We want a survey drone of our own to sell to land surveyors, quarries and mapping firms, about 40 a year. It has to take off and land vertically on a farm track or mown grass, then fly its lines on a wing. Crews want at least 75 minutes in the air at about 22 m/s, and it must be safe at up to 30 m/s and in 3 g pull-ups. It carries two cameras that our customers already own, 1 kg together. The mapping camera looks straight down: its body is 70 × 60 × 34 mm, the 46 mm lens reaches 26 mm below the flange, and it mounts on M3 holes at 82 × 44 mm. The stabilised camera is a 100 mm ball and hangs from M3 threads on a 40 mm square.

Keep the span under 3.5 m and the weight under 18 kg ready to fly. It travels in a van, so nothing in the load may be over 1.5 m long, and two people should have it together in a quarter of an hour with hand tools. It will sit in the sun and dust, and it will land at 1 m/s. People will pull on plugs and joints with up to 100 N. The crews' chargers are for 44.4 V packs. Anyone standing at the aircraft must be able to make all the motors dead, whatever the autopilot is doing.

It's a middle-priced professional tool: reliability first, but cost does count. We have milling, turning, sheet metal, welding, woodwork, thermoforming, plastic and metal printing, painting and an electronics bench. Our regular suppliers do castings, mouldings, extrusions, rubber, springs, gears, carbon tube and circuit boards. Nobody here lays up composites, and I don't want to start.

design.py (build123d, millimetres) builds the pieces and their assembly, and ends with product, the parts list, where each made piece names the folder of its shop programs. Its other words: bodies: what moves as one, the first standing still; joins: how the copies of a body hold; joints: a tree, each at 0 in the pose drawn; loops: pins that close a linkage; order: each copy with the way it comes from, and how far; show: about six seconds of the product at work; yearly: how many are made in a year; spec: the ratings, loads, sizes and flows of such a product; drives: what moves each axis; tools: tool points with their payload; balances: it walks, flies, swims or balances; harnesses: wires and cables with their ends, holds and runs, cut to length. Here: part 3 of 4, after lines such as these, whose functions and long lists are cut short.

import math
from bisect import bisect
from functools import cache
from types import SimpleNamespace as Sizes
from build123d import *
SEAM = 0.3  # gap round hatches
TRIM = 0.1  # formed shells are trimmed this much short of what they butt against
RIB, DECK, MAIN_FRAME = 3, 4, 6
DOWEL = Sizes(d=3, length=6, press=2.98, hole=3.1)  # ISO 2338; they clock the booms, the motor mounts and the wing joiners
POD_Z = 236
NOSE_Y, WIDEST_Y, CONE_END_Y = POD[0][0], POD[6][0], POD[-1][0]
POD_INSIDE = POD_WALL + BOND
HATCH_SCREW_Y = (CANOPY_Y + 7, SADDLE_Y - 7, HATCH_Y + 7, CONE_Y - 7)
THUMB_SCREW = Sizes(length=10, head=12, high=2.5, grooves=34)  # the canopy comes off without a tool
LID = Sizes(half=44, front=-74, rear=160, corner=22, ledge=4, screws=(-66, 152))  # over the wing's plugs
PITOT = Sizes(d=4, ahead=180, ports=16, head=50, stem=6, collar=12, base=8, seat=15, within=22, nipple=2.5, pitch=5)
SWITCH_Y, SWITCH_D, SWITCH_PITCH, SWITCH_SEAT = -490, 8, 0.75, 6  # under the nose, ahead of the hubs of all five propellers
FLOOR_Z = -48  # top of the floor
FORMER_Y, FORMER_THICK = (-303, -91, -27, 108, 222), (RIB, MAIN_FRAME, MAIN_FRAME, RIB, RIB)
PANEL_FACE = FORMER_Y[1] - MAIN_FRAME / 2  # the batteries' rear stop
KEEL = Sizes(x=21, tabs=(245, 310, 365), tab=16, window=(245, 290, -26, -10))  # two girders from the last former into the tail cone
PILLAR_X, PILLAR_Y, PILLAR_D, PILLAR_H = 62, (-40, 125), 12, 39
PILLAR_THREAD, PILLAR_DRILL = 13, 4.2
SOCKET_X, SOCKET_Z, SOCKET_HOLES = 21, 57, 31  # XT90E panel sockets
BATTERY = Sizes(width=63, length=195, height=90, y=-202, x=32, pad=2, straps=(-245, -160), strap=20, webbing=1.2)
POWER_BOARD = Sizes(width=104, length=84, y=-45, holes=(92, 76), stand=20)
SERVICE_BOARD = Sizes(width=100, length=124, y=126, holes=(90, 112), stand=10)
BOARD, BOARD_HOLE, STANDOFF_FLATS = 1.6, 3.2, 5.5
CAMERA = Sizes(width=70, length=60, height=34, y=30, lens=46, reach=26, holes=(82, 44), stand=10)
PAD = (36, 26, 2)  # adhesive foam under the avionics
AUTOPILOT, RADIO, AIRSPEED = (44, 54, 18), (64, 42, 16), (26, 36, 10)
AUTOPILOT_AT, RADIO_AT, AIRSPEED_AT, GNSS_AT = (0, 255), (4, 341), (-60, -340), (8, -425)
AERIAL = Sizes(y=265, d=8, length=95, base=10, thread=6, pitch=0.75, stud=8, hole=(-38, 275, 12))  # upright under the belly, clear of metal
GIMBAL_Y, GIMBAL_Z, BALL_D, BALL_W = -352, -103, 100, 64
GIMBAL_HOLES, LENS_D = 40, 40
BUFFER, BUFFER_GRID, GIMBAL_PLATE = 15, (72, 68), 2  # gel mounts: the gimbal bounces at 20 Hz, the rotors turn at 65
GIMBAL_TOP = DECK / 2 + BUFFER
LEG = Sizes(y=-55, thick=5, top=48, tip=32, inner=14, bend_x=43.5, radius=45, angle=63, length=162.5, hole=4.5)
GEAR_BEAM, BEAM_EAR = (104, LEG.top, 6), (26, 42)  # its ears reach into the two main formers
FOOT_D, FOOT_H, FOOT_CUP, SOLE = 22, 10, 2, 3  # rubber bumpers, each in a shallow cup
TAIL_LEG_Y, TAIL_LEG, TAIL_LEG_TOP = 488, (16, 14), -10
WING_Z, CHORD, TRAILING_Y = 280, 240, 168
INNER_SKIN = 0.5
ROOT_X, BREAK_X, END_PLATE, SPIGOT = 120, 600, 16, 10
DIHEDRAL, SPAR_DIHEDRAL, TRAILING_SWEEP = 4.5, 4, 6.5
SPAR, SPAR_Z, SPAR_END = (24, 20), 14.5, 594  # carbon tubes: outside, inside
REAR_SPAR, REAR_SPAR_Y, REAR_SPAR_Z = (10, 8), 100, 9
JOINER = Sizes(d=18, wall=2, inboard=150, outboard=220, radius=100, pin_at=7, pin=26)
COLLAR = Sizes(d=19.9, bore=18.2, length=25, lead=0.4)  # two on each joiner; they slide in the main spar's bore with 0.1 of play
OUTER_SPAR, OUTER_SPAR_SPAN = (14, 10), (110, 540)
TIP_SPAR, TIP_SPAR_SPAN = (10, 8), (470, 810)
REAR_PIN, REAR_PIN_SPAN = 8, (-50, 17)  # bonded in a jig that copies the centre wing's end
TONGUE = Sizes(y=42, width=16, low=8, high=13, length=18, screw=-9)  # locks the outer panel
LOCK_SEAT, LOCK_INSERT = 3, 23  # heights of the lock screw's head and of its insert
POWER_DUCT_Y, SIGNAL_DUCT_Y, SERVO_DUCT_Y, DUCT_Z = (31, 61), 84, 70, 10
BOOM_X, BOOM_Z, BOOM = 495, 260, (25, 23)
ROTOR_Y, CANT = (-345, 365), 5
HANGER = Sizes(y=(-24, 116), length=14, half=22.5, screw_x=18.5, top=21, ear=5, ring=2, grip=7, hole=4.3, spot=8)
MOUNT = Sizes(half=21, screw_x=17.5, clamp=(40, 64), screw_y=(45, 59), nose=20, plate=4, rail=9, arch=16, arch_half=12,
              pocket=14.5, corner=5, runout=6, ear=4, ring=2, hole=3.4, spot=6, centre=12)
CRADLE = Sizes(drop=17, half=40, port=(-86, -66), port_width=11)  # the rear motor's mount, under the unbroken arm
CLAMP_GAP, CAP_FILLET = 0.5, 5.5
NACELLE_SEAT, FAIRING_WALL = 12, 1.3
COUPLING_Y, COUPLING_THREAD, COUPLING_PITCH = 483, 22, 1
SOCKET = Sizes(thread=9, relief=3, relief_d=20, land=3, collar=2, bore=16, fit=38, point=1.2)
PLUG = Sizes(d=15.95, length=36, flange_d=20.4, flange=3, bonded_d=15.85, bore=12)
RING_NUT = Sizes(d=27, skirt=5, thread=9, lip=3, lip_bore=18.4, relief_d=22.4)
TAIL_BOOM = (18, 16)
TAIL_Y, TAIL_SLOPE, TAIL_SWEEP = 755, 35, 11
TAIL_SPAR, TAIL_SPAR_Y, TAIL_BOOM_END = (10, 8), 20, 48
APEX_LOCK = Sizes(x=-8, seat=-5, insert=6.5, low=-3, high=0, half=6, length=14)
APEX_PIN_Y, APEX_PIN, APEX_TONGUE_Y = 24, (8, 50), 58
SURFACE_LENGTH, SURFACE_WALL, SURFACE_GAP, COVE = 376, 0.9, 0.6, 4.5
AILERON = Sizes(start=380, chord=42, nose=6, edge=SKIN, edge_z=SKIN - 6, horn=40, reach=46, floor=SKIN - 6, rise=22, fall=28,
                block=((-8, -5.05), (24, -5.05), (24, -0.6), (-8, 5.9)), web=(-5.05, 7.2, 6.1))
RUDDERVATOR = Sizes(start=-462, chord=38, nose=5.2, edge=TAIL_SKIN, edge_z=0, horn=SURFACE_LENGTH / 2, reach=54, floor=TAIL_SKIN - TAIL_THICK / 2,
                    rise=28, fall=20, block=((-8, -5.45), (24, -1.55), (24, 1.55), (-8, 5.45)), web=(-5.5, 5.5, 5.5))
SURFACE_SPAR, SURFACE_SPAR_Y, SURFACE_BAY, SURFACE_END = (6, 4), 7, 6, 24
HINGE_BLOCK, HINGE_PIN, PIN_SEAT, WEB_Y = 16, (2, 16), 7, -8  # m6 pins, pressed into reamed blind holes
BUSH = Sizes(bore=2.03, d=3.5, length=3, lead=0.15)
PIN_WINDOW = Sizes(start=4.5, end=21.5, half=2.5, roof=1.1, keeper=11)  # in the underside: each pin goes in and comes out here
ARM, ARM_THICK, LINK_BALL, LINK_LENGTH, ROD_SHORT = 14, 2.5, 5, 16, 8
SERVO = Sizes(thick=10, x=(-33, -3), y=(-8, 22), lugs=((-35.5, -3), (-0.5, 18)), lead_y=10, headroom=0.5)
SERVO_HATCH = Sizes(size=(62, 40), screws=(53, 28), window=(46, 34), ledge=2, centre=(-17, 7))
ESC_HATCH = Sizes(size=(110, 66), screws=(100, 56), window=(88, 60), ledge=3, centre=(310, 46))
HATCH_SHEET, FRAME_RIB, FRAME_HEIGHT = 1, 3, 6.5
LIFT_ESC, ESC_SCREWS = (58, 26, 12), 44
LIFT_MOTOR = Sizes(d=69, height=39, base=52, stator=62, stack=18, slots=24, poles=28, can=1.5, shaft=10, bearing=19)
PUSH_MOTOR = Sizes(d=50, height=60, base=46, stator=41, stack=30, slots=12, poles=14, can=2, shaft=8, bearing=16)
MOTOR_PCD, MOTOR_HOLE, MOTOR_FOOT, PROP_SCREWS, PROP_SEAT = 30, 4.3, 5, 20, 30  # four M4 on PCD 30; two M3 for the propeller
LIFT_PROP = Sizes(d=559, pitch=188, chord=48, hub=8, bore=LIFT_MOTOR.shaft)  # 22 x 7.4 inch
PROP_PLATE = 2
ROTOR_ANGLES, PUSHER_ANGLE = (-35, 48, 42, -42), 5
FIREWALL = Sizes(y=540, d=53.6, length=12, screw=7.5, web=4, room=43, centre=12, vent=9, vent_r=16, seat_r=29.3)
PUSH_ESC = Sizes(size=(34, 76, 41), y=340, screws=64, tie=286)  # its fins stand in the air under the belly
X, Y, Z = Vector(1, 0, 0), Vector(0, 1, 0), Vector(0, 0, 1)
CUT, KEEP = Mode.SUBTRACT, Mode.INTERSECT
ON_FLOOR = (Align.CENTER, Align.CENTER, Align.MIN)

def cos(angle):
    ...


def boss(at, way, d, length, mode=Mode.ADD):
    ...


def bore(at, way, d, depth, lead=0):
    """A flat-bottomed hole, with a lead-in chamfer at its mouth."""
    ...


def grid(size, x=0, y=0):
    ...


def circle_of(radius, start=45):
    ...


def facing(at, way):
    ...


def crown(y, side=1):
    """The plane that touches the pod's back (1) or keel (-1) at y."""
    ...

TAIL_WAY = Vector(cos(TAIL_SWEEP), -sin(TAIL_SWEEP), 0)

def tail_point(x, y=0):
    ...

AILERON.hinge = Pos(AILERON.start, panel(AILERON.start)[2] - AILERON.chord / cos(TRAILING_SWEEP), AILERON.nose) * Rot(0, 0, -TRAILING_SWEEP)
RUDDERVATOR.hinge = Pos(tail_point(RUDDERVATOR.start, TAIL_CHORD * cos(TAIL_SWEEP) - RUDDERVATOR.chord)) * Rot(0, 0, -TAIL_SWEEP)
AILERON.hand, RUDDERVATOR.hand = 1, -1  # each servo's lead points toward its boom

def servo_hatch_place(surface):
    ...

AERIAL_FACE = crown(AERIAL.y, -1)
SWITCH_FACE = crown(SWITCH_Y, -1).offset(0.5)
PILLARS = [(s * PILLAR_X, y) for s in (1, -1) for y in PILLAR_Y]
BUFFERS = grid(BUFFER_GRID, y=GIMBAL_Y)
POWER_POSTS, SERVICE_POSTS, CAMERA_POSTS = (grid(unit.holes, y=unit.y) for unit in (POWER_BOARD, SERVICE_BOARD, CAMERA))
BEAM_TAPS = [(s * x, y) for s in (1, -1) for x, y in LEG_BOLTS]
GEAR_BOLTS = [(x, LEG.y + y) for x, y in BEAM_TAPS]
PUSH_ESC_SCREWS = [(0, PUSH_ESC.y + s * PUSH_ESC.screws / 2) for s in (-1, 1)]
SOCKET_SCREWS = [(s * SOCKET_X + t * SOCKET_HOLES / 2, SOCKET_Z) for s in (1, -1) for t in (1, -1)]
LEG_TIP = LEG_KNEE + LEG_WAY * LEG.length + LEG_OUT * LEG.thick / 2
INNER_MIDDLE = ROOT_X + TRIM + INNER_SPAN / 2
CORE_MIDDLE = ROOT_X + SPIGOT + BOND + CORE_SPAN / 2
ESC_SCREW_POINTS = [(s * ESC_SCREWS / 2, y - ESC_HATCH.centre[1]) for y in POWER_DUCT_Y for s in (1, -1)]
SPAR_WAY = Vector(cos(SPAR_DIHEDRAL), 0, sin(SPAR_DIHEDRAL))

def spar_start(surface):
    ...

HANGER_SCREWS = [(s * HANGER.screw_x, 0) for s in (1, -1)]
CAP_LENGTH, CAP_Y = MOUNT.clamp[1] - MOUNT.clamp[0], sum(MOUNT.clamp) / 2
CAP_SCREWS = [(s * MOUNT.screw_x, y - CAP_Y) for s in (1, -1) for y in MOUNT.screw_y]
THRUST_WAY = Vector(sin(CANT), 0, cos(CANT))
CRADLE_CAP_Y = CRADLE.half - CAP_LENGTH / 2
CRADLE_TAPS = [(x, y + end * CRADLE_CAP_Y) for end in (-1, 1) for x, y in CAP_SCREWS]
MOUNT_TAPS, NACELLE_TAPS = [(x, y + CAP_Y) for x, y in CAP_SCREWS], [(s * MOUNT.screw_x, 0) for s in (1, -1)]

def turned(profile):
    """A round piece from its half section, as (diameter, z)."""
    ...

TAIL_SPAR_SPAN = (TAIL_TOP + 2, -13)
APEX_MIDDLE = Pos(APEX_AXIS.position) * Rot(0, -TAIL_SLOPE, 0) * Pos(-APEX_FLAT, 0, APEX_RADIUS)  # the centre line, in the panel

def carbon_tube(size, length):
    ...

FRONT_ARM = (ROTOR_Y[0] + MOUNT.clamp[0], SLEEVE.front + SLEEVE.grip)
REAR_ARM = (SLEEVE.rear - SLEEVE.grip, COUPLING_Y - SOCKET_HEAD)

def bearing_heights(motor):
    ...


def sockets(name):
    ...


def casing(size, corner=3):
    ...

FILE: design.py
def make_aerial():
    """A sleeve dipole; its shoulder is z = 0."""
    return turned([(0, -AERIAL.stud), (AERIAL.thread, -AERIAL.stud), (AERIAL.thread, 0), (AERIAL.base, 0), (AERIAL.base, 10), (AERIAL.d, 14),
                   (AERIAL.d - 2, AERIAL.length - 1), (AERIAL.d - 4, AERIAL.length), (0, AERIAL.length)])


def make_airspeed_sensor():
    with BuildPart() as sensor:
        add(casing(AIRSPEED))
        for side in (1, -1):  # hose barbs
            boss((side * PITOT.pitch, 0, AIRSPEED[2] / 2), -Y, PITOT.nipple, AIRSPEED[1] / 2 + 5)
        sockets("Airspeed sensor")
    return sensor.part


def make_pitot_tube():
    with BuildPart() as pitot:
        add(turned([(0, -PITOT.seat), (PITOT.base, -PITOT.seat), (PITOT.base, 0), (PITOT.collar, 0), (PITOT.stem, 6),
                    (PITOT.stem, PITOT.ahead - PITOT.head - 10), (PITOT.d, PITOT.ahead - PITOT.head),
                    (PITOT.d, PITOT.ahead - 3), (2.2, PITOT.ahead), (1.5, PITOT.ahead), (1.5, 0), (0, 0)]))
        for side in (1, -1):
            boss((side * PITOT.pitch / 2, 0, -PITOT.seat), -Z, PITOT.nipple, PITOT.within - PITOT.seat)
        for x, y in circle_of(PITOT.d / 2):  # static ports, ahead of the air that the nose dams up
            bore((x, y, PITOT.ahead - PITOT.ports), (-x, -y, 0), 0.8, 0.7)
    return pitot.part


def make_arming_switch():
    return turned([(0, -12), (SWITCH_D, -12), (SWITCH_D, 0), (SWITCH_D + 4, 0), (SWITCH_D + 3, 2), (6, 2), (6, 4), (0, 4)])


def standoff(height):
    with BuildPart() as post:
        Cylinder(0.59 * STANDOFF_FLATS, height, align=ON_FLOOR)
        chamfer(post.edges().filter_by(GeomType.CIRCLE), 0.08 * STANDOFF_FLATS)
        with BuildSketch():
            RegularPolygon(STANDOFF_FLATS / 2, 6, major_radius=False, rotation=30)
        extrude(amount=height, mode=KEEP)
        bore((0, 0, 0), Z, 3, height)
    return post.part


HEADS = {"ISO4762": {2: (3.8, 2), 3: (5.5, 3), 4: (7, 4), 5: (8.5, 5)}, "ISO7380": {3: (5.7, 1.65), 4: (7.6, 2.2), 5: (9.5, 2.75)},
         "ISO7045": {2: (4, 1.6)}, "TAPPING": {2.2: (4.2, 1.8)}}  # diameter and height
NUTS, WASHERS = {2: (4, 1.6, 2.2), 3: (5.5, 2.4, 4), 6: (10, 3, 3), 8: (13, 4, 4)}, {5: (5.3, 10, 1)}


def standard_part(name):
    kind, size = name.split()
    d, length = [*map(float, size.lstrip("M").split("x")), 0][:2]
    with BuildPart() as part:
        if kind in HEADS:
            across, high = HEADS[kind][d]
            Cylinder(across / 2, high, align=ON_FLOOR)
            fillet(part.edges().sort_by(Axis.Z)[-1], high * (0.1 if kind == "ISO4762" else 0.8))
            with BuildSketch(Plane.XY.offset(high)):
                RegularPolygon(d * 0.33, 6, major_radius=False)
            extrude(amount=-high * 0.55, mode=CUT)
            boss((0, 0, 0), -Z, d, length)
        elif kind in ("ISO4032", "ISO4035", "ISO10511"):
            flats, body, high = NUTS[d]
            with BuildSketch():
                RegularPolygon(flats / 2, 6, major_radius=False)
            extrude(amount=body)
            if kind == "ISO10511":
                Cylinder(flats * 0.45, high, align=ON_FLOOR)
            Hole(d / 2)
        elif kind == "ISO7089":
            hole, across, high = WASHERS[d]
            Cylinder(across / 2, high, align=ON_FLOOR)
            Hole(hole / 2)
        elif kind == "INSERT":
            boss((0, 0, 0), -Z, d + 1, length)
            Hole(d / 2)
        elif kind == "ORING":
            Torus((d + length) / 2, length / 2)
        else:  # pin, rod or foot
            boss((0, 0, 0), Z if kind == "ISO2338" else -Z, d, length)
    return part.part


# ---------------------------------------------------------------- places

PORT, STARBOARD = SIDES = (0, 1)
SIDE_NAMES = ("Port", "Starboard")
POD_AT, WING_AT, BOOM_AT = Pos(0, 0, POD_Z), Pos(0, 0, WING_Z), Pos(BOOM_X, 0, BOOM_Z)
BREAK_AT = WING_AT * Pos(BREAK_X, 0, 0)
OUTER_AT = BREAK_AT * Rot(0, -DIHEDRAL, 0)
TAIL_AT = BOOM_AT * Pos(0, TAIL_Y, 0) * Rot(0, TAIL_SLOPE, 0)
APEX_AT = TAIL_AT * APEX_MIDDLE
ARMS_AT = BOOM_AT * Rot(0, CANT, 0)
MOUNTS_AT = [ARMS_AT * Pos(0, y, 0) for y in ROTOR_Y]
ESC_HATCH_AT = WING_AT * Pos(*ESC_HATCH.centre, INNER_SKIN)
PUSHER_AT = POD_AT * Location(Plane((0, FIREWALL.y, 0), x_dir=Z, z_dir=Y))
GIMBAL_AT = POD_AT * Pos(0, GIMBAL_Y, GIMBAL_Z)
FLOOR_AT, DECK_AT = POD_AT * Pos(0, 0, FLOOR_Z), POD_AT * Pos(0, 0, DECK / 2)
COUPLING_AT = BOOM_AT * facing((0, COUPLING_Y, 0), Y)
SWITCH_AT, AERIAL_AT = POD_AT * SWITCH_FACE.location, POD_AT * AERIAL_FACE.offset(SEAM).location
OVER, RIB_WAY, FORMER_WAY = Rot(0, 180, 0), Plane.YZ.location, Plane.XZ.location
AILERON.panel, RUDDERVATOR.panel = OUTER_AT, TAIL_AT
AILERON.name, RUDDERVATOR.name = "aileron", "ruddervator"
SURFACES = (AILERON, RUDDERVATOR)


def mirrored(v, side=STARBOARD):
    v = Vector(v)
    return Vector(-v.X, v.Y, v.Z) if side else v


def twin(place, axis="x"):
    """The mirror image of a place, for a piece that is symmetric, or mirrored, along that axis of its own."""
    frame = Plane(place)
    return Location(Plane(mirrored(frame.origin), x_dir=mirrored(frame.x_dir) * (-1 if axis == "x" else 1),
                          z_dir=mirrored(frame.z_dir) * (-1 if axis == "z" else 1)))


def both(*places, axis="x"):
    return [*places, *(twin(p, axis) for p in places)]


def pair(name, place):
    return {f"Port {name}": [place], f"Starboard {name}": [twin(place)]}


def spots(base, points, z=0, turn=Location()):
    return [base * Pos(x, y, z) * turn for x, y in points]


def controls(places, axis="y"):
    """Places at all four control surfaces, from places(surface) about the hinge line at its horn."""
    return both(*[s.panel * s.hinge * Pos(s.horn, 0, 0) * (p if s.hand > 0 else twin(p, axis)) for s in SURFACES for p in places(s)], axis=axis)


def shaft(surface):
    return Vector(0, -surface.reach, surface.floor + SERVO.thick / 2)


def balls(surface):
    """The centres of a pushrod's balls, at the arm and at the horn."""
    drop = Vector((ARM_THICK + LINK_BALL) / 2, 0, -ARM)
    return shaft(surface) + drop, drop


def under_servo(surface):
    return Pos(0, -surface.reach, surface.floor - HATCH_SHEET)


def hinge_ends(surface, beyond):
    return both(*[surface.panel * surface.hinge * Pos(x, 0, 0) for x in (-beyond, SURFACE_LENGTH + beyond)])


def surface_ends(place):
    """Places at both ends of all four control surfaces, from place(way out) about each end of the hinge line."""
    return both(*[s.panel * s.hinge * Pos(x, 0, 0) * place(out) for s in SURFACES for x, out in ((0, -X), (SURFACE_LENGTH, X))])


def web_place(surface):
    return both(surface.panel * surface.hinge * Pos(0, WEB_Y - RIB / 2, 0) * FORMER_WAY, axis="z")


LIFT_MOTORS_AT = both(MOUNTS_AT[0] * OVER, MOUNTS_AT[1] * Pos(0, 0, -CRADLE.drop) * Rot(180, 0, 0))  # their leads point toward the wing
BELLS_AT = [m * Rot(0, 0, -a) for m, a in zip(LIFT_MOTORS_AT, ROTOR_ANGLES)] + [PUSHER_AT * Rot(0, 0, PUSHER_ANGLE)]
PROPS_AT = [b * Pos(0, 0, m.height) for b, m in zip(BELLS_AT, [LIFT_MOTOR] * 4 + [PUSH_MOTOR])]
PUSHRODS_AT = controls(lambda s: [facing(balls(s)[1] + shaft(s).normalized() * ROD_SHORT, -shaft(s))])
CROWNS = [crown(y) for y in (*HATCH_SCREW_Y, *LID.screws)]
TAIL_BOOM_LENGTH = TAIL_Y + TAIL_BOOM_END - COUPLING_Y - PLUG.flange
TAIL_LEG_FOOT = FOOT_H + SOLE
PANEL_FRONT = POD_AT * Pos(0, PANEL_FACE, 0) * FORMER_WAY

AT = {
    # pod
    **{name: [POD_AT] for name in ("Belly", "Canopy", "Rear hatch", "Nose cone", "Tail cone", "Wing saddle", "Wing lid")},
    "Sill": [POD_AT],
    "Floor": [FLOOR_AT * Pos(0, 0, -DECK / 2)],
    **{f"Former {k + 1}": [POD_AT * Pos(0, y, 0) * FORMER_WAY] for k, y in enumerate(FORMER_Y)},
    "Sill doubler": both(POD_AT * Pos(0, 0, -DECK), axis="z"),
    "Keel": both(POD_AT * Pos(KEEL.x, 0, 0) * RIB_WAY, axis="z"),
    "Hatch insert": [POD_AT * c.offset(-POD_INSIDE - 0.1).location for c in CROWNS],
    "Canopy screw": [POD_AT * c.offset(TRIM / 2).location for c in CROWNS[:2]],
    "Hatch screw": [POD_AT * c.location for c in CROWNS[2:]],
    "Wing pillar": spots(DECK_AT, PILLARS),
    "Pillar screw": spots(DECK_AT, PILLARS, -2 * DECK - 1, OVER),
    "Pillar washer": spots(DECK_AT, PILLARS, -2 * DECK, OVER),
    "Wing washer": spots(DECK_AT, PILLARS, PILLAR_H + 7),
    "Wing bolt": spots(DECK_AT, PILLARS, PILLAR_H + 8),
    # legs
    "Gear beam": [FLOOR_AT * Pos(0, LEG.y, -DECK - GEAR_BEAM[2] / 2)],
    "Main leg": both(FLOOR_AT * Pos(0, LEG.y, 0), axis="y"),
    "Leg screw": spots(FLOOR_AT, GEAR_BOLTS, LEG.thick),
    "Main shoe": both(Pos(LEG_TIP.X, LEG.y, FOOT_H), axis="y"),
    "Tail leg": [Pos(0, TAIL_LEG_Y, TAIL_LEG_FOOT)],
    "Tail shoe": [Pos(0, TAIL_LEG_Y, FOOT_H)],

    "Rubber foot": [*both(Pos(LEG_TIP.X, LEG.y, FOOT_H)), Pos(0, TAIL_LEG_Y, FOOT_H)],
    # payload
    **{f"Gimbal {name}": [GIMBAL_AT] for name in ("base", "yoke", "ball", "camera")},
    "Gimbal plate": [POD_AT * Pos(0, GIMBAL_Y, GIMBAL_TOP + GIMBAL_PLATE / 2)],
    "Gimbal screw": spots(POD_AT, grid((GIMBAL_HOLES, GIMBAL_HOLES), y=GIMBAL_Y), GIMBAL_TOP + GIMBAL_PLATE),
    "Buffer": spots(DECK_AT, BUFFERS),
    "Buffer lower screw": spots(DECK_AT, BUFFERS, -DECK, OVER),
    "Buffer upper screw": spots(DECK_AT, BUFFERS, BUFFER + GIMBAL_PLATE),
    "Mapping camera": [FLOOR_AT * Pos(0, CAMERA.y, CAMERA.stand)],
    # supply and avionics
    "Battery pad": [FLOOR_AT * Pos(0, BATTERY.y, BATTERY.pad / 2)],
    "Battery": both(FLOOR_AT * Pos(BATTERY.x, BATTERY.y, BATTERY.pad)),
    "Battery strap": [POD_AT * Pos(0, y, 0) for y in BATTERY.straps],
    "Battery socket": both(PANEL_FRONT * Pos(SOCKET_X, SOCKET_Z)),
    "Socket screw": spots(PANEL_FRONT, SOCKET_SCREWS, 2.5),
    "Socket nut": spots(PANEL_FRONT, SOCKET_SCREWS, -MAIN_FRAME, OVER),
    "Power board": [FLOOR_AT * Pos(0, POWER_BOARD.y, POWER_BOARD.stand)],
    "Service board": [DECK_AT * Pos(0, SERVICE_BOARD.y, SERVICE_BOARD.stand)],
    "Long standoff": spots(FLOOR_AT, POWER_POSTS),
    "Short standoff": spots(FLOOR_AT, CAMERA_POSTS) + spots(DECK_AT, SERVICE_POSTS),
    "Standoff screw": spots(FLOOR_AT, POWER_POSTS + CAMERA_POSTS, -DECK, OVER) + spots(DECK_AT, SERVICE_POSTS, -DECK, OVER),
    "Board screw": (spots(FLOOR_AT, POWER_POSTS, POWER_BOARD.stand + BOARD) + spots(FLOOR_AT, CAMERA_POSTS, CAMERA.stand + BOARD)
                    + spots(DECK_AT, SERVICE_POSTS, SERVICE_BOARD.stand + BOARD)),
    "Avionics pad": spots(DECK_AT, (AUTOPILOT_AT, RADIO_AT, GNSS_AT), PAD[2] / 2) + spots(DECK_AT, [AIRSPEED_AT], PAD[2] / 2, Rot(0, 0, 90)),
    "Autopilot": spots(DECK_AT, [AUTOPILOT_AT], PAD[2]),
    "Radio": spots(DECK_AT, [RADIO_AT], PAD[2]),
    "Aerial": [AERIAL_AT],
    "Aerial nut": [AERIAL_AT * Pos(0, 0, -POD_INSIDE - SEAM) * OVER],
    "GNSS receiver": spots(DECK_AT, [GNSS_AT], PAD[2]),
    "Airspeed sensor": spots(DECK_AT, [AIRSPEED_AT], PAD[2]),
    "Pitot tube": [POD_AT * Pos(0, NOSE_Y, 0) * FORMER_WAY],
    "Arming switch": [SWITCH_AT],
    "Switch nut": [SWITCH_AT * Pos(0, 0, -SWITCH_SEAT) * OVER],
    # cruise drive
    **{name: [PUSHER_AT] for name in ("Firewall", "Pusher motor base", "Pusher stator")},
    "Pusher bearing": [PUSHER_AT * Pos(0, 0, z) for z in bearing_heights(PUSH_MOTOR)],
    "Pusher bell": BELLS_AT[4:],
    "Pusher propeller": PROPS_AT[4:],
    "Firewall screw": [PUSHER_AT * facing((x, y, -FIREWALL.screw), (x, y, 0)) for x, y in circle_of(FIREWALL.seat_r)],
    "Pusher controller": spots(DECK_AT, [(0, PUSH_ESC.y)], -DECK, OVER),
    "Pusher controller screw": spots(DECK_AT, PUSH_ESC_SCREWS),
    # centre wing
    "Main spar": [WING_AT * facing((-SPAR_END, 0, SPAR_Z), X)],
    "Rear spar": [WING_AT * facing((-SPAR_END, REAR_SPAR_Y, REAR_SPAR_Z), X)],
    "Inner top skin": both(WING_AT * Pos(INNER_MIDDLE, 0, 0)),
    **pair("inner bottom skin", WING_AT),
    "Trailing strip": both(WING_AT * Pos(INNER_MIDDLE, 0, 0)),
    **{name: both(WING_AT * Pos(CORE_MIDDLE, 0, 0)) for name in ("Inner core", "Inner nose strip")},
    "Boom rib": both(WING_AT * Pos(BOOM_X, 0, 0)),
    **pair("end plate", BREAK_AT),
    "Lock insert": both(BREAK_AT * Pos(TONGUE.screw, TONGUE.y, LOCK_INSERT)),
    "Lock screw": both(BREAK_AT * Pos(TONGUE.screw, TONGUE.y, LOCK_SEAT) * OVER),
    "Controller frame": both(ESC_HATCH_AT),
    "Controller hatch": both(ESC_HATCH_AT * Pos(0, 0, -HATCH_SHEET / 2)),
    "Controller hatch screw": both(*spots(ESC_HATCH_AT, grid(ESC_HATCH.screws), -HATCH_SHEET, OVER)),
    "Lift controller": both(*[WING_AT * Pos(ESC_HATCH.centre[0], y, INNER_SKIN) for y in POWER_DUCT_Y], axis="y"),
    "Lift controller screw": both(*spots(ESC_HATCH_AT, ESC_SCREW_POINTS, -HATCH_SHEET, OVER)),
    # outer panels
    **pair("outer top skin", OUTER_AT), **pair("outer bottom skin", OUTER_AT), **pair("wing tip", OUTER_AT), **pair("root plate", BREAK_AT),
    **pair("outer core", OUTER_AT), **pair("outer nose strip", OUTER_AT),
    "Wing joiner": both(BREAK_AT * Pos(0, 0, SPAR_Z), axis="y"),
    "Joiner collar": both(*[BREAK_AT * facing((x, 0, SPAR_Z), -X) for x in (SPAR_END - BREAK_X, COLLAR.length - JOINER.inboard)]),
    "Joiner pin": both(BREAK_AT * facing(Z * SPAR_Z + SPAR_WAY * JOINER.pin_at - Y * JOINER.pin / 2, Y)),
    "Outer spar": both(BREAK_AT * facing(Z * SPAR_Z + SPAR_WAY * OUTER_SPAR_SPAN[0], SPAR_WAY)),
    "Tip spar": both(BREAK_AT * facing(Z * SPAR_Z + SPAR_WAY * TIP_SPAR_SPAN[0], SPAR_WAY)),
    "Rear pin": both(BREAK_AT * facing((REAR_PIN_SPAN[1], REAR_SPAR_Y, REAR_SPAR_Z), -X)),
    # control surfaces
    **pair("aileron", OUTER_AT * AILERON.hinge),
    "Ruddervator": [TAIL_AT * RUDDERVATOR.hinge, twin(TAIL_AT * RUDDERVATOR.hinge * Pos(SURFACE_LENGTH, 0, 0))],
    "Surface spar": both(*[s.panel * s.hinge * facing(spar_start(s), X) for s in SURFACES]),
    "Aileron hinge block": hinge_ends(AILERON, SURFACE_GAP + HINGE_BLOCK / 2),
    "Tail hinge block": hinge_ends(RUDDERVATOR, SURFACE_GAP + HINGE_BLOCK / 2),
    "Hinge pin": surface_ends(lambda out: facing(out * (SURFACE_GAP + PIN_SEAT - HINGE_PIN[1]), out)),
    "Hinge bush": surface_ends(lambda out: facing(-out * BUSH.length, out)),
    "Keeper screw": surface_ends(lambda out: facing(Z * PIN_WINDOW.roof - out * PIN_WINDOW.keeper, -Z)),
    "Aileron web": web_place(AILERON),
    "Tail web": web_place(RUDDERVATOR),
    "Servo frame": both(*[s.panel * servo_hatch_place(s) for s in SURFACES]),
    "Servo hatch": controls(lambda s: [under_servo(s) * Pos(0, 0, HATCH_SHEET / 2)], "z"),
    "Servo hatch screw": controls(lambda s: spots(under_servo(s), grid(SERVO_HATCH.screws, *SERVO_HATCH.centre), 0, OVER)),
    "Servo": controls(lambda s: [Pos(shaft(s))], "z"),
    "Servo arm": controls(lambda s: [Pos(shaft(s))]),
    "Servo screw": controls(lambda s: spots(under_servo(s), SERVO.lugs, 0, OVER)),
    "Link ball": controls(lambda s: [facing(b, X) for b in balls(s)]),
    "Link eye": controls(lambda s: [Plane(b, x_dir=(shaft(s) * way).cross(X), z_dir=X).location for b, way in zip(balls(s), (-1, 1))], "x"),
    "Link screw": controls(lambda s: [facing(b + X * LINK_BALL / 2, X) for b in balls(s)]),
    "Link nut": controls(lambda s: [facing(b - X * (LINK_BALL / 2 + ARM_THICK), -X) for b in balls(s)]),
    "Pushrod nut": controls(lambda s: [facing(b + shaft(s).normalized() * way * LINK_LENGTH, shaft(s) * way) for b, way in zip(balls(s), (-1, 1))]),
    "Aileron pushrod": PUSHRODS_AT[0::2],
    "Tail pushrod": PUSHRODS_AT[1::2],
    # booms and lift drives
    **{name: both(ARMS_AT) for name in ("Boom sleeve", "Front arm", "Rear arm")},
    "Pylon": both(BOOM_AT),
    "Boom hanger": both(*[BOOM_AT * Pos(0, y, 0) for y in HANGER.y], axis="y"),
    "Hanger dowel": both(*[ARMS_AT * Pos(0, y, BOOM[1] / 2) for y in HANGER.y]),
    "Hanger cap": both(*[BOOM_AT * Pos(0, y, 0) for y in HANGER.y]),
    "Rib screw": both(*[p for y in HANGER.y for p in spots(BOOM_AT * Pos(0, y, 0), HANGER_SCREWS, HANGER.top + HANGER.grip)]),
    "Hanger screw": both(*[p for y in HANGER.y for p in spots(BOOM_AT * Pos(0, y, 0), HANGER_SCREWS, -CLAMP_GAP - HANGER.ear, OVER)]),
    "Arm liner": both(ARMS_AT * Plane((0, FRONT_ARM[0], 0), x_dir=Z, z_dir=Y).location, axis="y"),
    "Mount dowel": both(MOUNTS_AT[0] * Pos(0, CAP_Y, MOUNT.arch - DOWEL.length), MOUNTS_AT[1] * Pos(0, CRADLE_CAP_Y, DOWEL.length - CRADLE.drop) * OVER),
    "Front motor mount": both(MOUNTS_AT[0]),
    "Rear motor mount": both(MOUNTS_AT[1]),
    "Front nacelle": both(MOUNTS_AT[0]),
    "Rear nacelle": both(MOUNTS_AT[1]),
    "Nacelle screw": both(*spots(MOUNTS_AT[0], NACELLE_TAPS, NACELLE_SEAT), *spots(MOUNTS_AT[1], NACELLE_TAPS, NACELLE_SEAT - CRADLE.drop)),
    "Mount cap": both(MOUNTS_AT[0] * Pos(0, CAP_Y, 0), *[MOUNTS_AT[1] * Pos(0, end * CRADLE_CAP_Y, 0) * OVER for end in (-1, 1)]),
    "Lift motor base": LIFT_MOTORS_AT,
    "Lift stator": LIFT_MOTORS_AT,
    "Lift bearing": [m * Pos(0, 0, z) for m in LIFT_MOTORS_AT for z in bearing_heights(LIFT_MOTOR)],
    "Lift bell": BELLS_AT[:4],
    "Motor screw": [p for m in (*LIFT_MOTORS_AT, PUSHER_AT) for p in spots(m, circle_of(MOTOR_PCD / 2), -MOUNT.plate, OVER)],
    "Clockwise propeller": [PROPS_AT[0], PROPS_AT[3]],
    "Anticlockwise propeller": PROPS_AT[1:3],
    "Propeller plate": [p * Pos(0, 0, LIFT_PROP.hub + PROP_PLATE / 2) for p in PROPS_AT],
    "Propeller screw": [p * Pos(s * PROP_SCREWS / 2, 0, LIFT_PROP.hub + PROP_PLATE) for p in PROPS_AT for s in (1, -1)],
    # tail
    **{name: both(COUPLING_AT) for name in ("Tail socket", "Tail spigot", "Tail nut")},
    "Coupling O-ring": both(COUPLING_AT * Pos(0, 0, -SOCKET.thread - SOCKET.relief / 2)),
    "Tail boom": both(COUPLING_AT * Pos(0, 0, PLUG.flange)),
    **pair("tail top skin", TAIL_AT), **pair("tail bottom skin", TAIL_AT), **pair("tail foot", TAIL_AT), **pair("tail apex", APEX_AT),
    **pair("tail core", TAIL_AT), **pair("tail nose strip", TAIL_AT),
    "Tail spar": both(TAIL_AT * facing(tail_point(TAIL_SPAR_SPAN[0], TAIL_SPAR_Y), TAIL_WAY)),
    "Apex pin": [APEX_AT * facing((APEX_PIN[1] / 2, APEX_PIN_Y, 0), -X)],
    "Apex insert": [APEX_AT * Pos(APEX_LOCK.x, APEX_TONGUE_Y, APEX_LOCK.insert)],
    "Apex screw": [APEX_AT * Pos(APEX_LOCK.x, APEX_TONGUE_Y, APEX_LOCK.seat) * OVER],
}
AT["Cap screw"] = [p for cap in AT["Mount cap"] for p in spots(cap, CAP_SCREWS, -CLAMP_GAP - MOUNT.ear, OVER)]

# Screws in metal threads go in with threadlocker; wing bolts, lock, apex, hatch and canopy screws have a nylon patch. All are listed plain
STANDARD = {
    "Hatch insert": "INSERT M3x6", "Hatch screw": "ISO7380 M3x8", "Pillar screw": "ISO7380 M5x20", "Pillar washer": "ISO7089 M5",
    "Wing washer": "ISO7089 M5", "Wing bolt": "ISO4762 M5x16", "Leg screw": "ISO4762 M4x16", "Rubber foot": f"FOOT {FOOT_D}x{FOOT_H}",
    "Gimbal screw": "ISO7380 M3x8", "Buffer lower screw": "ISO7380 M4x8", "Buffer upper screw": "ISO7380 M4x6",
    "Socket screw": "ISO7380 M3x16", "Socket nut": "ISO10511 M3", "Standoff screw": "ISO7380 M3x8", "Board screw": "ISO7380 M3x6",
    "Firewall screw": "ISO7380 M3x8", "Pusher controller screw": "ISO7380 M3x10", "Lock insert": "INSERT M4x6", "Lock screw": "ISO7380 M4x20",
    "Controller hatch screw": "TAPPING 2.2x6.5", "Lift controller screw": "ISO7380 M3x6", "Hinge pin": "ISO2338 {}x{}".format(*HINGE_PIN),
    "Servo hatch screw": "TAPPING 2.2x6.5", "Servo screw": "ISO7045 M2x6", "Link screw": "ISO4762 M2x10", "Link nut": "ISO10511 M2",
    "Aileron pushrod": f"ROD M2x{AILERON.reach - 2 * ROD_SHORT}", "Tail pushrod": f"ROD M2x{RUDDERVATOR.reach - 2 * ROD_SHORT}",
    "Rib screw": "ISO7380 M4x16", "Hanger screw": "ISO4762 M4x16", "Nacelle screw": "ISO7380 M3x8", "Cap screw": "ISO4762 M3x12",
    "Motor screw": "ISO7380 M4x8", "Propeller screw": "ISO4762 M3x16", "Apex insert": "INSERT M3x4", "Apex screw": "ISO7380 M3x12", "Pushrod nut": "ISO4032 M2",
    "Switch nut": f"ISO4035 M{SWITCH_D}x{SWITCH_PITCH}", "Coupling O-ring": f"ORING {SOCKET.relief_d}x1.5", "Keeper screw": "TAPPING 2.2x4.5",
    "Aerial nut": f"ISO4035 M{AERIAL.thread}x{AERIAL.pitch}", "Joiner pin": f"ISO2338 {DOWEL.d}x{JOINER.pin}",
    **dict.fromkeys(("Hanger dowel", "Mount dowel"), f"ISO2338 {DOWEL.d}x{DOWEL.length}"),
}
CARBON = {
    "Main spar": (SPAR, 2 * SPAR_END), "Rear spar": (REAR_SPAR, 2 * SPAR_END),
    "Outer spar": (OUTER_SPAR, OUTER_SPAR_SPAN[1] - OUTER_SPAR_SPAN[0]), "Tip spar": (TIP_SPAR, TIP_SPAR_SPAN[1] - TIP_SPAR_SPAN[0]),
    "Rear pin": ((REAR_PIN, 0), REAR_PIN_SPAN[1] - REAR_PIN_SPAN[0]), "Apex pin": ((APEX_PIN[0], 6), APEX_PIN[1]),
    "Tail boom": (TAIL_BOOM, TAIL_BOOM_LENGTH), "Tail spar": (TAIL_SPAR, int((TAIL_SPAR_SPAN[1] - TAIL_SPAR_SPAN[0]) / cos(TAIL_SWEEP))),
    "Tail leg": (TAIL_LEG, POD_Z + TAIL_LEG_TOP - TAIL_LEG_FOOT), "Surface spar": (SURFACE_SPAR, SURFACE_LENGTH),
}


def placed(name, piece=None):
    """All copies of a piece; standard parts and carbon tubes are built from their lists."""
    if piece is None:
        piece = standard_part(STANDARD[name]) if name in STANDARD else carbon_tube(*CARBON[name])
    return [place * piece for place in AT[name]]


# ---------------------------------------------------------------- pieces

GLOSS, GREY, CARBON_BLACK = "#15171b paint", "#6f7f97 paint", "#1c1e22 plastic"
FORMERS = [f"Former {k + 1}" for k in range(len(FORMER_Y))]


def sided(*names):
    return [f"{side} {name}" for name in names for side in SIDE_NAMES]


def made(material, finish, *names):
    return {name: {"folder": name.lower().replace(" ", "_"), "material": material, "finish": finish} for name in names}


def bought(what, material, finish, grams, threads=None):
    return {"bought": what, "material": material, "finish": finish, "grams": grams, **({"threads": threads} if threads else {})}


def thread(d, start, end, male=False, pitch=None):
    return {"male": male, "d": d, "pitch": pitch or {2: 0.4, 3: 0.5, 4: 0.7, 5: 0.8}[d], "from": list(start), "to": list(end)}


def tapped(d, points, z0, z1):
    return [thread(d, (x, y, z0), (x, y, z1)) for x, y in points]


def both_ends(d, length, depth=None):
    depth = depth or length / 2
    return tapped(d, [(0, 0)], 0, depth) + tapped(d, [(0, 0)], length, length - depth)


def outrunner(name, what, motor, grams):
    return {
        f"{name} motor base": bought(what, "aluminium", "black anodised", grams[0], tapped(4, circle_of(MOTOR_PCD / 2), 0, MOTOR_FOOT)),
        f"{name} stator": bought(what, "copper on silicon steel", "copper", grams[1]),
        f"{name} bearing": bought(what, "steel", "steel", grams[2]),
        f"{name} bell": bought(what, "aluminium and steel", "black anodised", grams[3],
                               tapped(3, [(s * PROP_SCREWS / 2, 0) for s in (1, -1)], motor.height, motor.height - 7))}


def carbon(size, length, work=""):
    what = f"carbon fibre tube {size[0]} x {size[1]}" if size[1] else f"carbon fibre rod {size[0]}"
    return bought(f"{what}, {length} long{work}", "carbon fibre", CARBON_BLACK, round(math.pi / 4 * (size[0] ** 2 - size[1] ** 2) * length * 1.55e-3))


SERVO_NAME = "digital wing servo 10 mm, steel gears, 7.4 V, 1.1 N m"
GIMBAL_NAME = "gimbal camera, a brushless motor on each of three axes, 100 mm ball, Ethernet video, 12 V 12 W"
PIECES = {
    **made("ASA", GLOSS, "Belly", "Canopy", "Rear hatch"),
    **made("ASA", GREY, *sided("outer top skin", "outer bottom skin", "tail top skin", "tail bottom skin")),
    **made("aluminium 5052-H32", GREY, "Inner top skin", *sided("inner bottom skin")),
    **made("aluminium 5052-H32", "aluminium", "Inner nose strip"),
    **made("ASA", "white plastic", *sided("outer nose strip", "tail nose strip")),
    **made("foam", "#b9cfe0 foam", "Inner core", *sided("outer core", "tail core")),
    **made("spruce", "spruce", "Trailing strip"),
    **made("PA12", GLOSS, "Nose cone", "Tail cone", "Wing saddle", "Wing lid", "Pylon", "Front nacelle", "Rear nacelle"),
    **made("PA12", GREY, "Ruddervator", *sided("end plate", "root plate", "wing tip", "aileron", "tail foot", "tail apex")),
    **made("PA12", "black plastic", "Boom rib", "Controller frame", "Servo frame", "Aileron hinge block", "Tail hinge block", "Main shoe", "Tail shoe"),
    **made("plywood", "plywood", "Sill", "Sill doubler", "Keel", "Floor", "Aileron web", "Tail web", *FORMERS),
    **made("aluminium 6061-T6", "black anodised", "Wing pillar", "Gimbal plate", "Firewall", "Wing joiner", "Boom sleeve",
           "Boom hanger", "Hanger cap", "Mount cap", "Joiner collar", "Arm liner"),
    **made("aluminium 6061-T6", "grey anodised", "Controller hatch", "Servo hatch"),
    **made("aluminium 7075-T6", "black anodised", "Main leg", "Gear beam", "Front motor mount", "Rear motor mount",
           "Tail socket", "Tail spigot", "Tail nut"),
    **made("foam", "black foam", "Battery pad", "Avionics pad"),
    **made("FR4", "green", "Power board", "Service board"),
    **{name: {"bought": what} for name, what in STANDARD.items()},
    **{name: carbon(*stock) for name, stock in CARBON.items()},
    "Front arm": carbon(BOOM, FRONT_ARM[1] - FRONT_ARM[0], ", drilled to drawing"),
    "Rear arm": carbon(BOOM, REAR_ARM[1] - REAR_ARM[0], ", drilled and slotted to drawing"),
    "Hinge bush": bought(f"sintered bronze bush {HINGE_PIN[0]} x {BUSH.d} x {BUSH.length}", "sintered bronze", "bronze", 0.13),
    "Canopy screw": bought("knurled thumb screw M3 x 10, low, head 12 x 2.5", "stainless steel 303", "blackened steel", 2.6,
                           [thread(3, (0, 0, 0), (0, 0, -THUMB_SCREW.length), True)]),
    **outrunner("Lift", "brushless outrunner motor 6218, 170 KV, 44 V, 28 A, 45 A peak, with Hall switch for parking", LIFT_MOTOR, (44, 208, 5, 112)),
    **outrunner("Pusher", "brushless outrunner motor 4130, 230 KV, 44 V, 45 A peak", PUSH_MOTOR, (45, 185, 4, 122)),
    "Clockwise propeller": bought("carbon propeller 22 x 7.4 CW", "carbon fibre", "#3b424d plastic", 48),
    "Anticlockwise propeller": bought("carbon propeller 22 x 7.4 CCW", "carbon fibre", "#3b424d plastic", 48),
    "Pusher propeller": bought("carbon pusher propeller 16 x 10", "carbon fibre", CARBON_BLACK, 34),
    "Propeller plate": bought("propeller clamp plate 30 x 2", "aluminium", "black anodised", 4),
    "Lift controller": bought("brushless speed controller 6-14S 60 A, with propeller parking by a 5 V Hall switch", "aluminium", "black anodised", 48,
                              tapped(3, [(s * ESC_SCREWS / 2, 0) for s in (1, -1)], 0, 6)),
    "Pusher controller": bought("brushless speed controller 6-14S 80 A, finned case", "aluminium", "black anodised", 125,
                                tapped(3, [(0, s * PUSH_ESC.screws / 2) for s in (1, -1)], 0, 7)),
    "Servo": bought(SERVO_NAME, "aluminium", "red anodised", 26, tapped(2, SERVO.lugs, -SERVO.thick / 2, SERVO.thick / 2)),
    "Servo arm": bought(SERVO_NAME, "aluminium", "aluminium", 2),
    "Link ball": bought("ball link M2", "brass", "brass", 0.3),
    "Link eye": bought("ball link M2", "PA6", "black plastic", 0.3, [thread(2, (0, LINK_LENGTH, 0), (0, ROD_SHORT - 1, 0))]),
    "Gimbal base": bought(GIMBAL_NAME, "aluminium", GLOSS, 240, tapped(3, grid((GIMBAL_HOLES, GIMBAL_HOLES)), GIMBAL_TOP - GIMBAL_Z, GIMBAL_TOP - GIMBAL_Z - 7)),
    "Gimbal yoke": bought(GIMBAL_NAME, "aluminium", GLOSS, 170),
    "Gimbal ball": bought(GIMBAL_NAME, "aluminium", GLOSS, 280),
    "Gimbal camera": bought(GIMBAL_NAME, "glass", "#2b3345 plastic", 60),
    "Buffer": bought("silicone gel damper 15 x 15 M4, two tapped holes, 3 N/mm", "silicone gel on steel plates", "grey silicone", 6, both_ends(4, BUFFER, 5)),
    "Mapping camera": bought("mapping camera 26 MP with 25 mm lens, 12 V 6 W", "aluminium", "dark grey paint", 243),
    "Battery": bought("semi-solid lithium polymer battery pack 12S 44.4 V 11 Ah with protection board and thermistor, XT90-S anti-spark lead",
                      "lithium polymer", "#27457a plastic", 2200),
    "Battery strap": bought("hook-and-loop strap 20 x 600", "fabric", "black fabric", 10),
    "Battery socket": bought("XT90E-M panel socket", "PA6", "yellow plastic", 9),
    "Autopilot": bought("autopilot with redundant inertial sensors, 5 V 2.5 W", "aluminium", "dark grey paint", 42),
    "Radio": bought("digital radio link 2.4 GHz for control, telemetry and Ethernet video, finned case with built-in fan, 12 V 8 W", "aluminium", "black anodised", 85),
    "Aerial": bought("dipole aerial 2.4 GHz for a bulkhead, with coax lead and SMA plug", "ABS", "black plastic", 10,
                     [thread(AERIAL.thread, (0, 0, 0), (0, 0, -AERIAL.stud), True, AERIAL.pitch)]),
    "GNSS receiver": bought("RTK GNSS receiver with antenna and compass, CAN, 5 V 1 W", "ABS", "white plastic", 75),
    "Airspeed sensor": bought("differential pressure sensor, CAN, 5 V 0.2 W", "ABS", "black plastic", 12),
    "Pitot tube": bought(f"pitot-static probe 4 mm, {PITOT.ahead} long", "aluminium", "black anodised", 12),
    "Arming switch": bought("latching arming push button 8 mm, two poles, with lamp, 3.3 V", "PA6", "black plastic", 3,
                            [thread(SWITCH_D, (0, 0, 0), (0, 0, -12), True, SWITCH_PITCH)]),
    "Long standoff": bought("hexagon standoff M3 x 20, female-female, 5.5 across flats, brass", "brass", "brass", 3.52, both_ends(3, POWER_BOARD.stand)),
    "Short standoff": bought("hexagon standoff M3 x 10, female-female, 5.5 across flats, brass", "brass", "brass", 1.76, both_ends(3, CAMERA.stand)),
}
PIECES["Wing pillar"]["threads"] = both_ends(5, PILLAR_H, PILLAR_THREAD)
PIECES["Boom hanger"]["threads"] = tapped(4, HANGER_SCREWS, CLAMP_GAP, HANGER.top)
PIECES["Gear beam"]["threads"] = tapped(4, BEAM_TAPS, GEAR_BEAM[2] / 2, -GEAR_BEAM[2] / 2)
PIECES["Firewall"]["threads"] = [thread(3, (*a, -FIREWALL.screw), (*b, -FIREWALL.screw)) for a, b in zip(circle_of(FIREWALL.d / 2), circle_of(FIREWALL.room / 2))]
PIECES["Front motor mount"]["threads"] = tapped(3, MOUNT_TAPS + NACELLE_TAPS, 0, MOUNT.rail)
PIECES["Rear motor mount"]["threads"] = tapped(3, CRADLE_TAPS, 0, -MOUNT.rail) + tapped(3, NACELLE_TAPS, MOUNT.rail - CRADLE.drop, -CRADLE.drop)
PIECES["Tail socket"]["threads"] = [thread(COUPLING_THREAD, (0, 0, 0), (0, 0, -SOCKET.thread), True, COUPLING_PITCH)]
PIECES["Tail nut"]["threads"] = [thread(COUPLING_THREAD, (0, 0, -RING_NUT.thread), (0, 0, 0), False, COUPLING_PITCH)]


def every(name, share=0, of=1):
    """The copies of a piece, or one of several equal shares of them."""
    count = len(AT[name]) // of
    return [f"{name}-{share * count + k + 1}" for k in range(count)]


def on(side, *names):
    """The copies of these pieces on one side; a handed piece is named without its side."""
    return [copy for name in names for copy in (every(name, side, 2) if name in AT else [f"{SIDE_NAMES[side]} {name}-1"])]


def one(*names):
    return [copy for name in names for copy in every(name)]


def place_of(copy):
    name, _, number = copy.rpartition("-")
    return AT[name][int(number) - 1]


def listed(v):
    return [round(c, 5) for c in v]


# ---------------------------------------------------------------- joins

def join(how, these, those):
    return [[a, b, how] for a in these for b in those]


def pairs(how, these, those):
    return [[a, b, how] for a, b in zip(these, those)]


JOINS = [
    *join("glue", one("Belly"), one("Sill", "Keel", "Nose cone", "Tail cone", *FORMERS)),
    *join("glue", one("Sill"), one(FORMERS[0], FORMERS[4], "Sill doubler", "Keel", "Tail cone", "Wing pillar")),
    *join("glue", one("Sill doubler"), one(*FORMERS[1:4])),
    *join("glue", one("Keel"), one(FORMERS[4], "Tail cone")),
    *join("glue", one("Floor"), one(*FORMERS[:4], "Gear beam", "Battery pad")),
    *join("glue", one("Gear beam"), one(*FORMERS[1:3])),
    *join("glue", one("Sill"), one("Avionics pad")),
    *pairs("glue", one("Avionics pad"), one("Autopilot", "Radio", "GNSS receiver", "Airspeed sensor")),
    *pairs("glue", one("Pitot tube", "Tail leg", "Tail leg"), one("Nose cone", "Tail cone", "Tail shoe")),
    *pairs("glue", one("Main leg", "Rubber foot"), one("Main shoe", "Main shoe", "Tail shoe")),
    # All inserts are knurled and set with heat, the straps close by hook and loop, pads and feet are self-adhesive
    *pairs("press", one("Hatch insert"), one("Nose cone", "Wing saddle", "Wing saddle", "Tail cone", "Wing saddle", "Wing saddle")),
    *join("tie", one("Battery strap"), one("Floor", "Battery")),
    *join("glue", one("Wing saddle"), one("Main spar", "Rear spar")),
    ["Apex pin-1", "Port tail apex-1", "glue"], ["Apex insert-1", "Starboard tail apex-1", "press"],
]
for side in SIDES:
    inner_ribs = on(side, "Inner core", "Boom rib", "end plate")
    JOINS += [
        *join("glue", one("Main spar", "Rear spar"), inner_ribs),
        *join("glue", on(side, "Inner top skin", "inner bottom skin"), inner_ribs + on(side, "Inner nose strip", "Trailing strip") + one("Wing saddle")),
        *pairs("glue", on(side, "Inner top skin", "outer top skin", "tail top skin"), on(side, "inner bottom skin", "outer bottom skin", "tail bottom skin")),
        *pairs("glue", on(side, "Controller frame", "Servo frame"), on(side, "inner bottom skin", "outer bottom skin", "tail bottom skin")),
        *join("press", on(side, "Lock insert"), on(side, "end plate")),
        *join("glue", on(side, "outer top skin", "outer bottom skin"), on(side, "root plate", "wing tip", "Aileron web", "outer core", "outer nose strip")),
        *pairs("glue", on(side, "Inner nose strip", "outer nose strip", "tail nose strip"), on(side, "Inner core", "outer core", "tail core")),
        *join("glue", on(side, "Aileron hinge block"), on(side, "outer bottom skin", "Aileron web")),
        *join("glue", on(side, "Wing joiner"), on(side, "root plate", "Outer spar", "Joiner collar", "Joiner pin")),
        *join("glue", on(side, "Outer spar"), on(side, "Tip spar")),
        *join("glue", on(side, "outer core"), on(side, "Wing joiner", "Outer spar", "Tip spar", "Aileron web")),
        *join("glue", on(side, "Rear pin"), on(side, "root plate")),
        *pairs("glue", on(side, "Surface spar"), on(side, "aileron", "Ruddervator")),
        *pairs("press", on(side, "Hinge pin"), on(side, "Aileron hinge block", "Tail hinge block")),
        *pairs("glue", on(side, "Hinge bush"), on(side, "aileron", "aileron", "Ruddervator", "Ruddervator")),
        *pairs("press", on(side, "Hanger dowel", "Mount dowel"), on(side, "Boom hanger", "Front motor mount", "Rear motor mount")),
        *pairs("glue", on(side, "Arm liner", "Tail socket"), on(side, "Front arm", "Rear arm")),
        *join("glue", on(side, "Boom sleeve", "Pylon"), on(side, "Front arm", "Rear arm")),
        *join("glue", on(side, "Boom rib"), on(side, "Boom hanger")),  # bonded as well as screwed, as the top skin covers the screws
        *join("clamp", on(side, "Hanger cap"), on(side, "Boom sleeve")),
        *pairs("clamp", on(side, "Mount cap"), on(side, "Front arm", "Rear arm", "Rear arm")),
        *join("glue", on(side, "Tail boom"), on(side, "Tail spigot", "tail foot")),
        *join("glue", on(side, "tail top skin", "tail bottom skin"), on(side, "tail foot", "tail apex", "tail core", "tail nose strip", "Tail web", "Tail hinge block")),
        *join("glue", on(side, "Tail spar"), on(side, "tail foot", "tail apex", "tail core")),
    ]

# ---------------------------------------------------------------- joints and drives

BODIES, JOINTS, LOOPS, DRIVES = {"airframe": []}, [], [], []
ROTORS = ["port front rotor", "port rear rotor", "starboard front rotor", "starboard rear rotor", "pusher"]
PROPELLERS = ["Clockwise propeller-1", "Anticlockwise propeller-1", "Anticlockwise propeller-2", "Clockwise propeller-2", "Pusher propeller-1"]
FLAPS = ["Port aileron-1", "Ruddervator-1", "Starboard aileron-1", "Ruddervator-2"]
PUSHRODS = ["Aileron pushrod-1", "Tail pushrod-1", "Aileron pushrod-2", "Tail pushrod-2"]


def hinge(name, parent, copies, at, axis, limits=None):
    BODIES[name] = copies
    JOINTS.append({"name": name, "type": "hinge", "on": parent, "moves": name, "at": listed(at), "axis": listed(axis), **({"range": limits} if limits else {})})


for k, (name, base, bell) in enumerate(zip(ROTORS, one("Lift stator", "Pusher stator"), one("Lift bell", "Pusher bell"))):
    hinge(name, "airframe", [bell, PROPELLERS[k], *every("Propeller plate", k, 5), *every("Propeller screw", k, 5)],
          BELLS_AT[k].position, -BELLS_AT[k].z_axis.direction)
    # 170 KV gives 0.056 N m an ampere, 230 KV 0.042. A lift rotor takes 1.1 N m at 3,950 rpm in hover, and 2.2 N m at 5,600 rpm for 78 N
    rated, peak, rpm = (1.0, 1.85, 7500) if name == "pusher" else (1.55, 2.5, 5900)
    DRIVES.append({"joint": name, "by": [base, bell], "rated": rated, "peak": peak, "speed": 6 * rpm})

for k, flap in enumerate(FLAPS):  # arm, pushrod and horn form a parallelogram; a positive angle lowers the trailing edge
    surface = SURFACES[k % 2]
    name, axis = f"{SIDE_NAMES[k // 2].lower()} {surface.name}", -place_of(flap).x_axis.direction
    at_arm, at_horn = ([f"Link {part}-{2 * k + end}" for part in ("ball", "screw", "nut")] for end in (1, 2))
    hinge(f"{name} servo", "airframe", [f"Servo arm-{k + 1}", *at_arm], AT["Servo"][k].position, axis, [-surface.rise, surface.fall])
    hinge(f"{name} pushrod", f"{name} servo", [PUSHRODS[k], *every("Link eye", k, 4), *every("Pushrod nut", k, 4)], place_of(at_arm[0]).position, axis)
    hinge(name, "airframe", [flap, f"Surface spar-{k + 1}", *every("Hinge bush", k, 4), *every("Keeper screw", k, 4), *at_horn],
          place_of(flap).position, axis, [-surface.rise, surface.fall])
    LOOPS.append({"between": [f"{name} pushrod", name], "at": listed(place_of(at_horn[0]).position), "axis": listed(axis)})
    DRIVES.append({"joint": f"{name} servo", "by": [f"Servo-{k + 1}", f"Servo arm-{k + 1}"], "rated": 0.35, "peak": 1.1, "speed": 400})

for name, parent, fixed, moving, axis, limits in (("gimbal pan", "airframe", "base", "yoke", Z, [-160, 160]),
                                                  ("gimbal tilt", "gimbal pan", "yoke", "ball", X, [-25, 90]),
                                                  ("gimbal roll", "gimbal tilt", "ball", "camera", Y, [-40, 40])):
    hinge(name, parent, [f"Gimbal {moving}-1"], GIMBAL_AT.position, axis, limits)
    DRIVES.append({"joint": name, "by": [f"Gimbal {fixed}-1", f"Gimbal {moving}-1"], "rated": 0.1, "peak": 0.2, "speed": 90})


# ---------------------------------------------------------------- order of assembly

def put(copies, way=None, travel=40, side=PORT):
    """One step a copy. It comes from the way given, as on the port side, or else along its own axis."""
    return [{"put": [copy], "from": listed(place_of(copy).z_axis.direction if way is None else mirrored(way, side)), "travel": travel} for copy in copies]


def unit(copies, way, travel):
    """The parts of one bought unit."""
    return [{"put": copies, "from": listed(way), "travel": travel}]


def group(name, first, *steps):
    return [{"group": name, "steps": [{"put": first}, *(step for some in steps for step in some)]}]


def up(place):
    return place.z_axis.direction


def servo_steps(side, surface):
    k = 2 * side + SURFACES.index(surface)
    above, across, (front, rear) = mirrored(up(surface.panel), side), up(AT["Link screw"][2 * k]), every("Link eye", k, 4)
    rod = up(place_of(PUSHRODS[k]))
    return [
        *group(f"servo {k + 1}", every("Servo hatch", k, 4), unit([f"Servo-{k + 1}", f"Servo arm-{k + 1}"], above, 30), put(every("Servo screw", k, 4))),
        *put([f"@servo {k + 1}"], -above), *put(every("Servo hatch screw", k, 4)),
        *group(f"pushrod {k + 1}", [PUSHRODS[k]], put([f"Pushrod nut-{2 * k + 1}"], -rod, 12), put([f"Pushrod nut-{2 * k + 2}"], rod, 12),
               unit([front, f"Link ball-{2 * k + 1}"], -rod, 20), unit([rear, f"Link ball-{2 * k + 2}"], rod, 20)),
        *put([f"@pushrod {k + 1}"], -above, 20), *put(every("Link screw", k, 4) + every("Link nut", k, 4), travel=14)]


def core_steps(side, part, above):
    name = f"{SIDE_NAMES[side]} {part.lower()} filling"
    return [*group(name, on(side, f"{part} core"), put(on(side, f"{part} nose strip"), -Y)), *put([f"@{name}"], above, side=side)]


def closing_steps(side, surface, part, blocks, web):
    """Fills the bottom skin of an outer or a tail panel, and closes it."""
    k, above = 2 * side + SURFACES.index(surface), up(surface.panel)
    return [*put([f"Servo frame-{k + 1}", *on(side, blocks, web)], above, side=side), *core_steps(side, part, above),
            *put(on(side, f"{part} top skin"), above, side=side)]


def surface_steps(side, surface):
    """A control surface goes into the closed panel from behind; each pin is laid into its window and pushed home."""
    k, above = 2 * side + SURFACES.index(surface), mirrored(up(surface.panel), side)
    push = SURFACE_GAP + PIN_SEAT + PIN_WINDOW.start + 0.5
    return [*group(f"surface {k + 1}", [FLAPS[k]], put([f"Surface spar-{k + 1}"], -place_of(FLAPS[k]).x_axis.direction, SURFACE_LENGTH + 10),
                   put(every("Hinge bush", k, 4), travel=10)),
            *put([f"@surface {k + 1}"], place_of(FLAPS[k]).y_axis.direction, 60),
            *({"put": [pin], "path": [listed(up(place_of(pin)) * -push), listed(above * -20)]} for pin in every("Hinge pin", k, 4)),
            *put(every("Keeper screw", k, 4))]


def outer_panel_steps(side):
    above = up(OUTER_AT)
    return [
        *group(f"{SIDE_NAMES[side]} panel", on(side, "Wing joiner"),
               put(on(side, "Joiner collar", "Joiner pin"), travel=JOINER.inboard), put(on(side, "root plate"), SPAR_WAY, 260, side),
               put(on(side, "Outer spar", "Tip spar"), travel=130), put(on(side, "Rear pin")),
               put(on(side, "outer bottom skin"), -above, side=side), put(on(side, "wing tip"), above, side=side),
               closing_steps(side, AILERON, "outer", "Aileron hinge block", "Aileron web"), surface_steps(side, AILERON), servo_steps(side, AILERON)),
        *put([f"@{SIDE_NAMES[side]} panel"], X, JOINER.inboard + 20, side), *put(on(side, "Lock screw"))]


def tail_half_steps(side):
    above, along = up(TAIL_AT), up(AT["Tail spar"][0])
    return group(f"{SIDE_NAMES[side]} tail", on(side, "Tail spar"),
                 put(on(side, "tail foot"), along, side=side), put(on(side, "tail apex"), -along, side=side),
                 put(one("Apex insert" if side else "Apex pin")), put(on(side, "Tail boom"), -Y, 90),
                 put(on(side, "tail bottom skin"), -above, side=side),
                 closing_steps(side, RUDDERVATOR, "tail", "Tail hinge block", "Tail web"), surface_steps(side, RUDDERVATOR),
                 servo_steps(side, RUDDERVATOR), put(on(side, "Tail nut", "Tail spigot"), -Y, 90))


def motor_steps(name, number, k):
    parts = [f"{name} {part}-{number + 1}" for part in ("motor base", "stator", "bell")] + [f"{name} bearing-{2 * number + n}" for n in (1, 2)]
    return unit(parts, up(BELLS_AT[k]), 50) + put(every("Motor screw", k, 5))


def boom_steps(side):
    """A boom is built complete, and offered up to the dowels in its hangers. Each motor comes on its mount."""
    name, caps, drives = f"{SIDE_NAMES[side]} boom", on(side, "Mount cap"), []
    for n, (mount, way) in enumerate(zip(on(side, "Front motor mount", "Rear motor mount"), (THRUST_WAY, -THRUST_WAY))):
        k = 2 * side + n
        drives += [*group(f"drive {k + 1}", [mount], put([f"Mount dowel-{k + 1}"]), motor_steps("Lift", k, k)), *put([f"@drive {k + 1}"], way, 60, side)]
    return [
        *group(name, on(side, "Boom sleeve"), put(on(side, "Hanger cap", "Pylon"), -Z, 60),
               put(on(side, "Front arm", "Arm liner"), -Y, 200), put(on(side, "Rear arm", "Tail socket", "Coupling O-ring"), Y, 200), drives,
               put(caps[:1], -THRUST_WAY, side=side), put(caps[1:], THRUST_WAY, side=side), put(on(side, "Cap screw"))),
        *put([f"@{name}"], -THRUST_WAY, 60, side), *put(on(side, "Hanger screw"))]
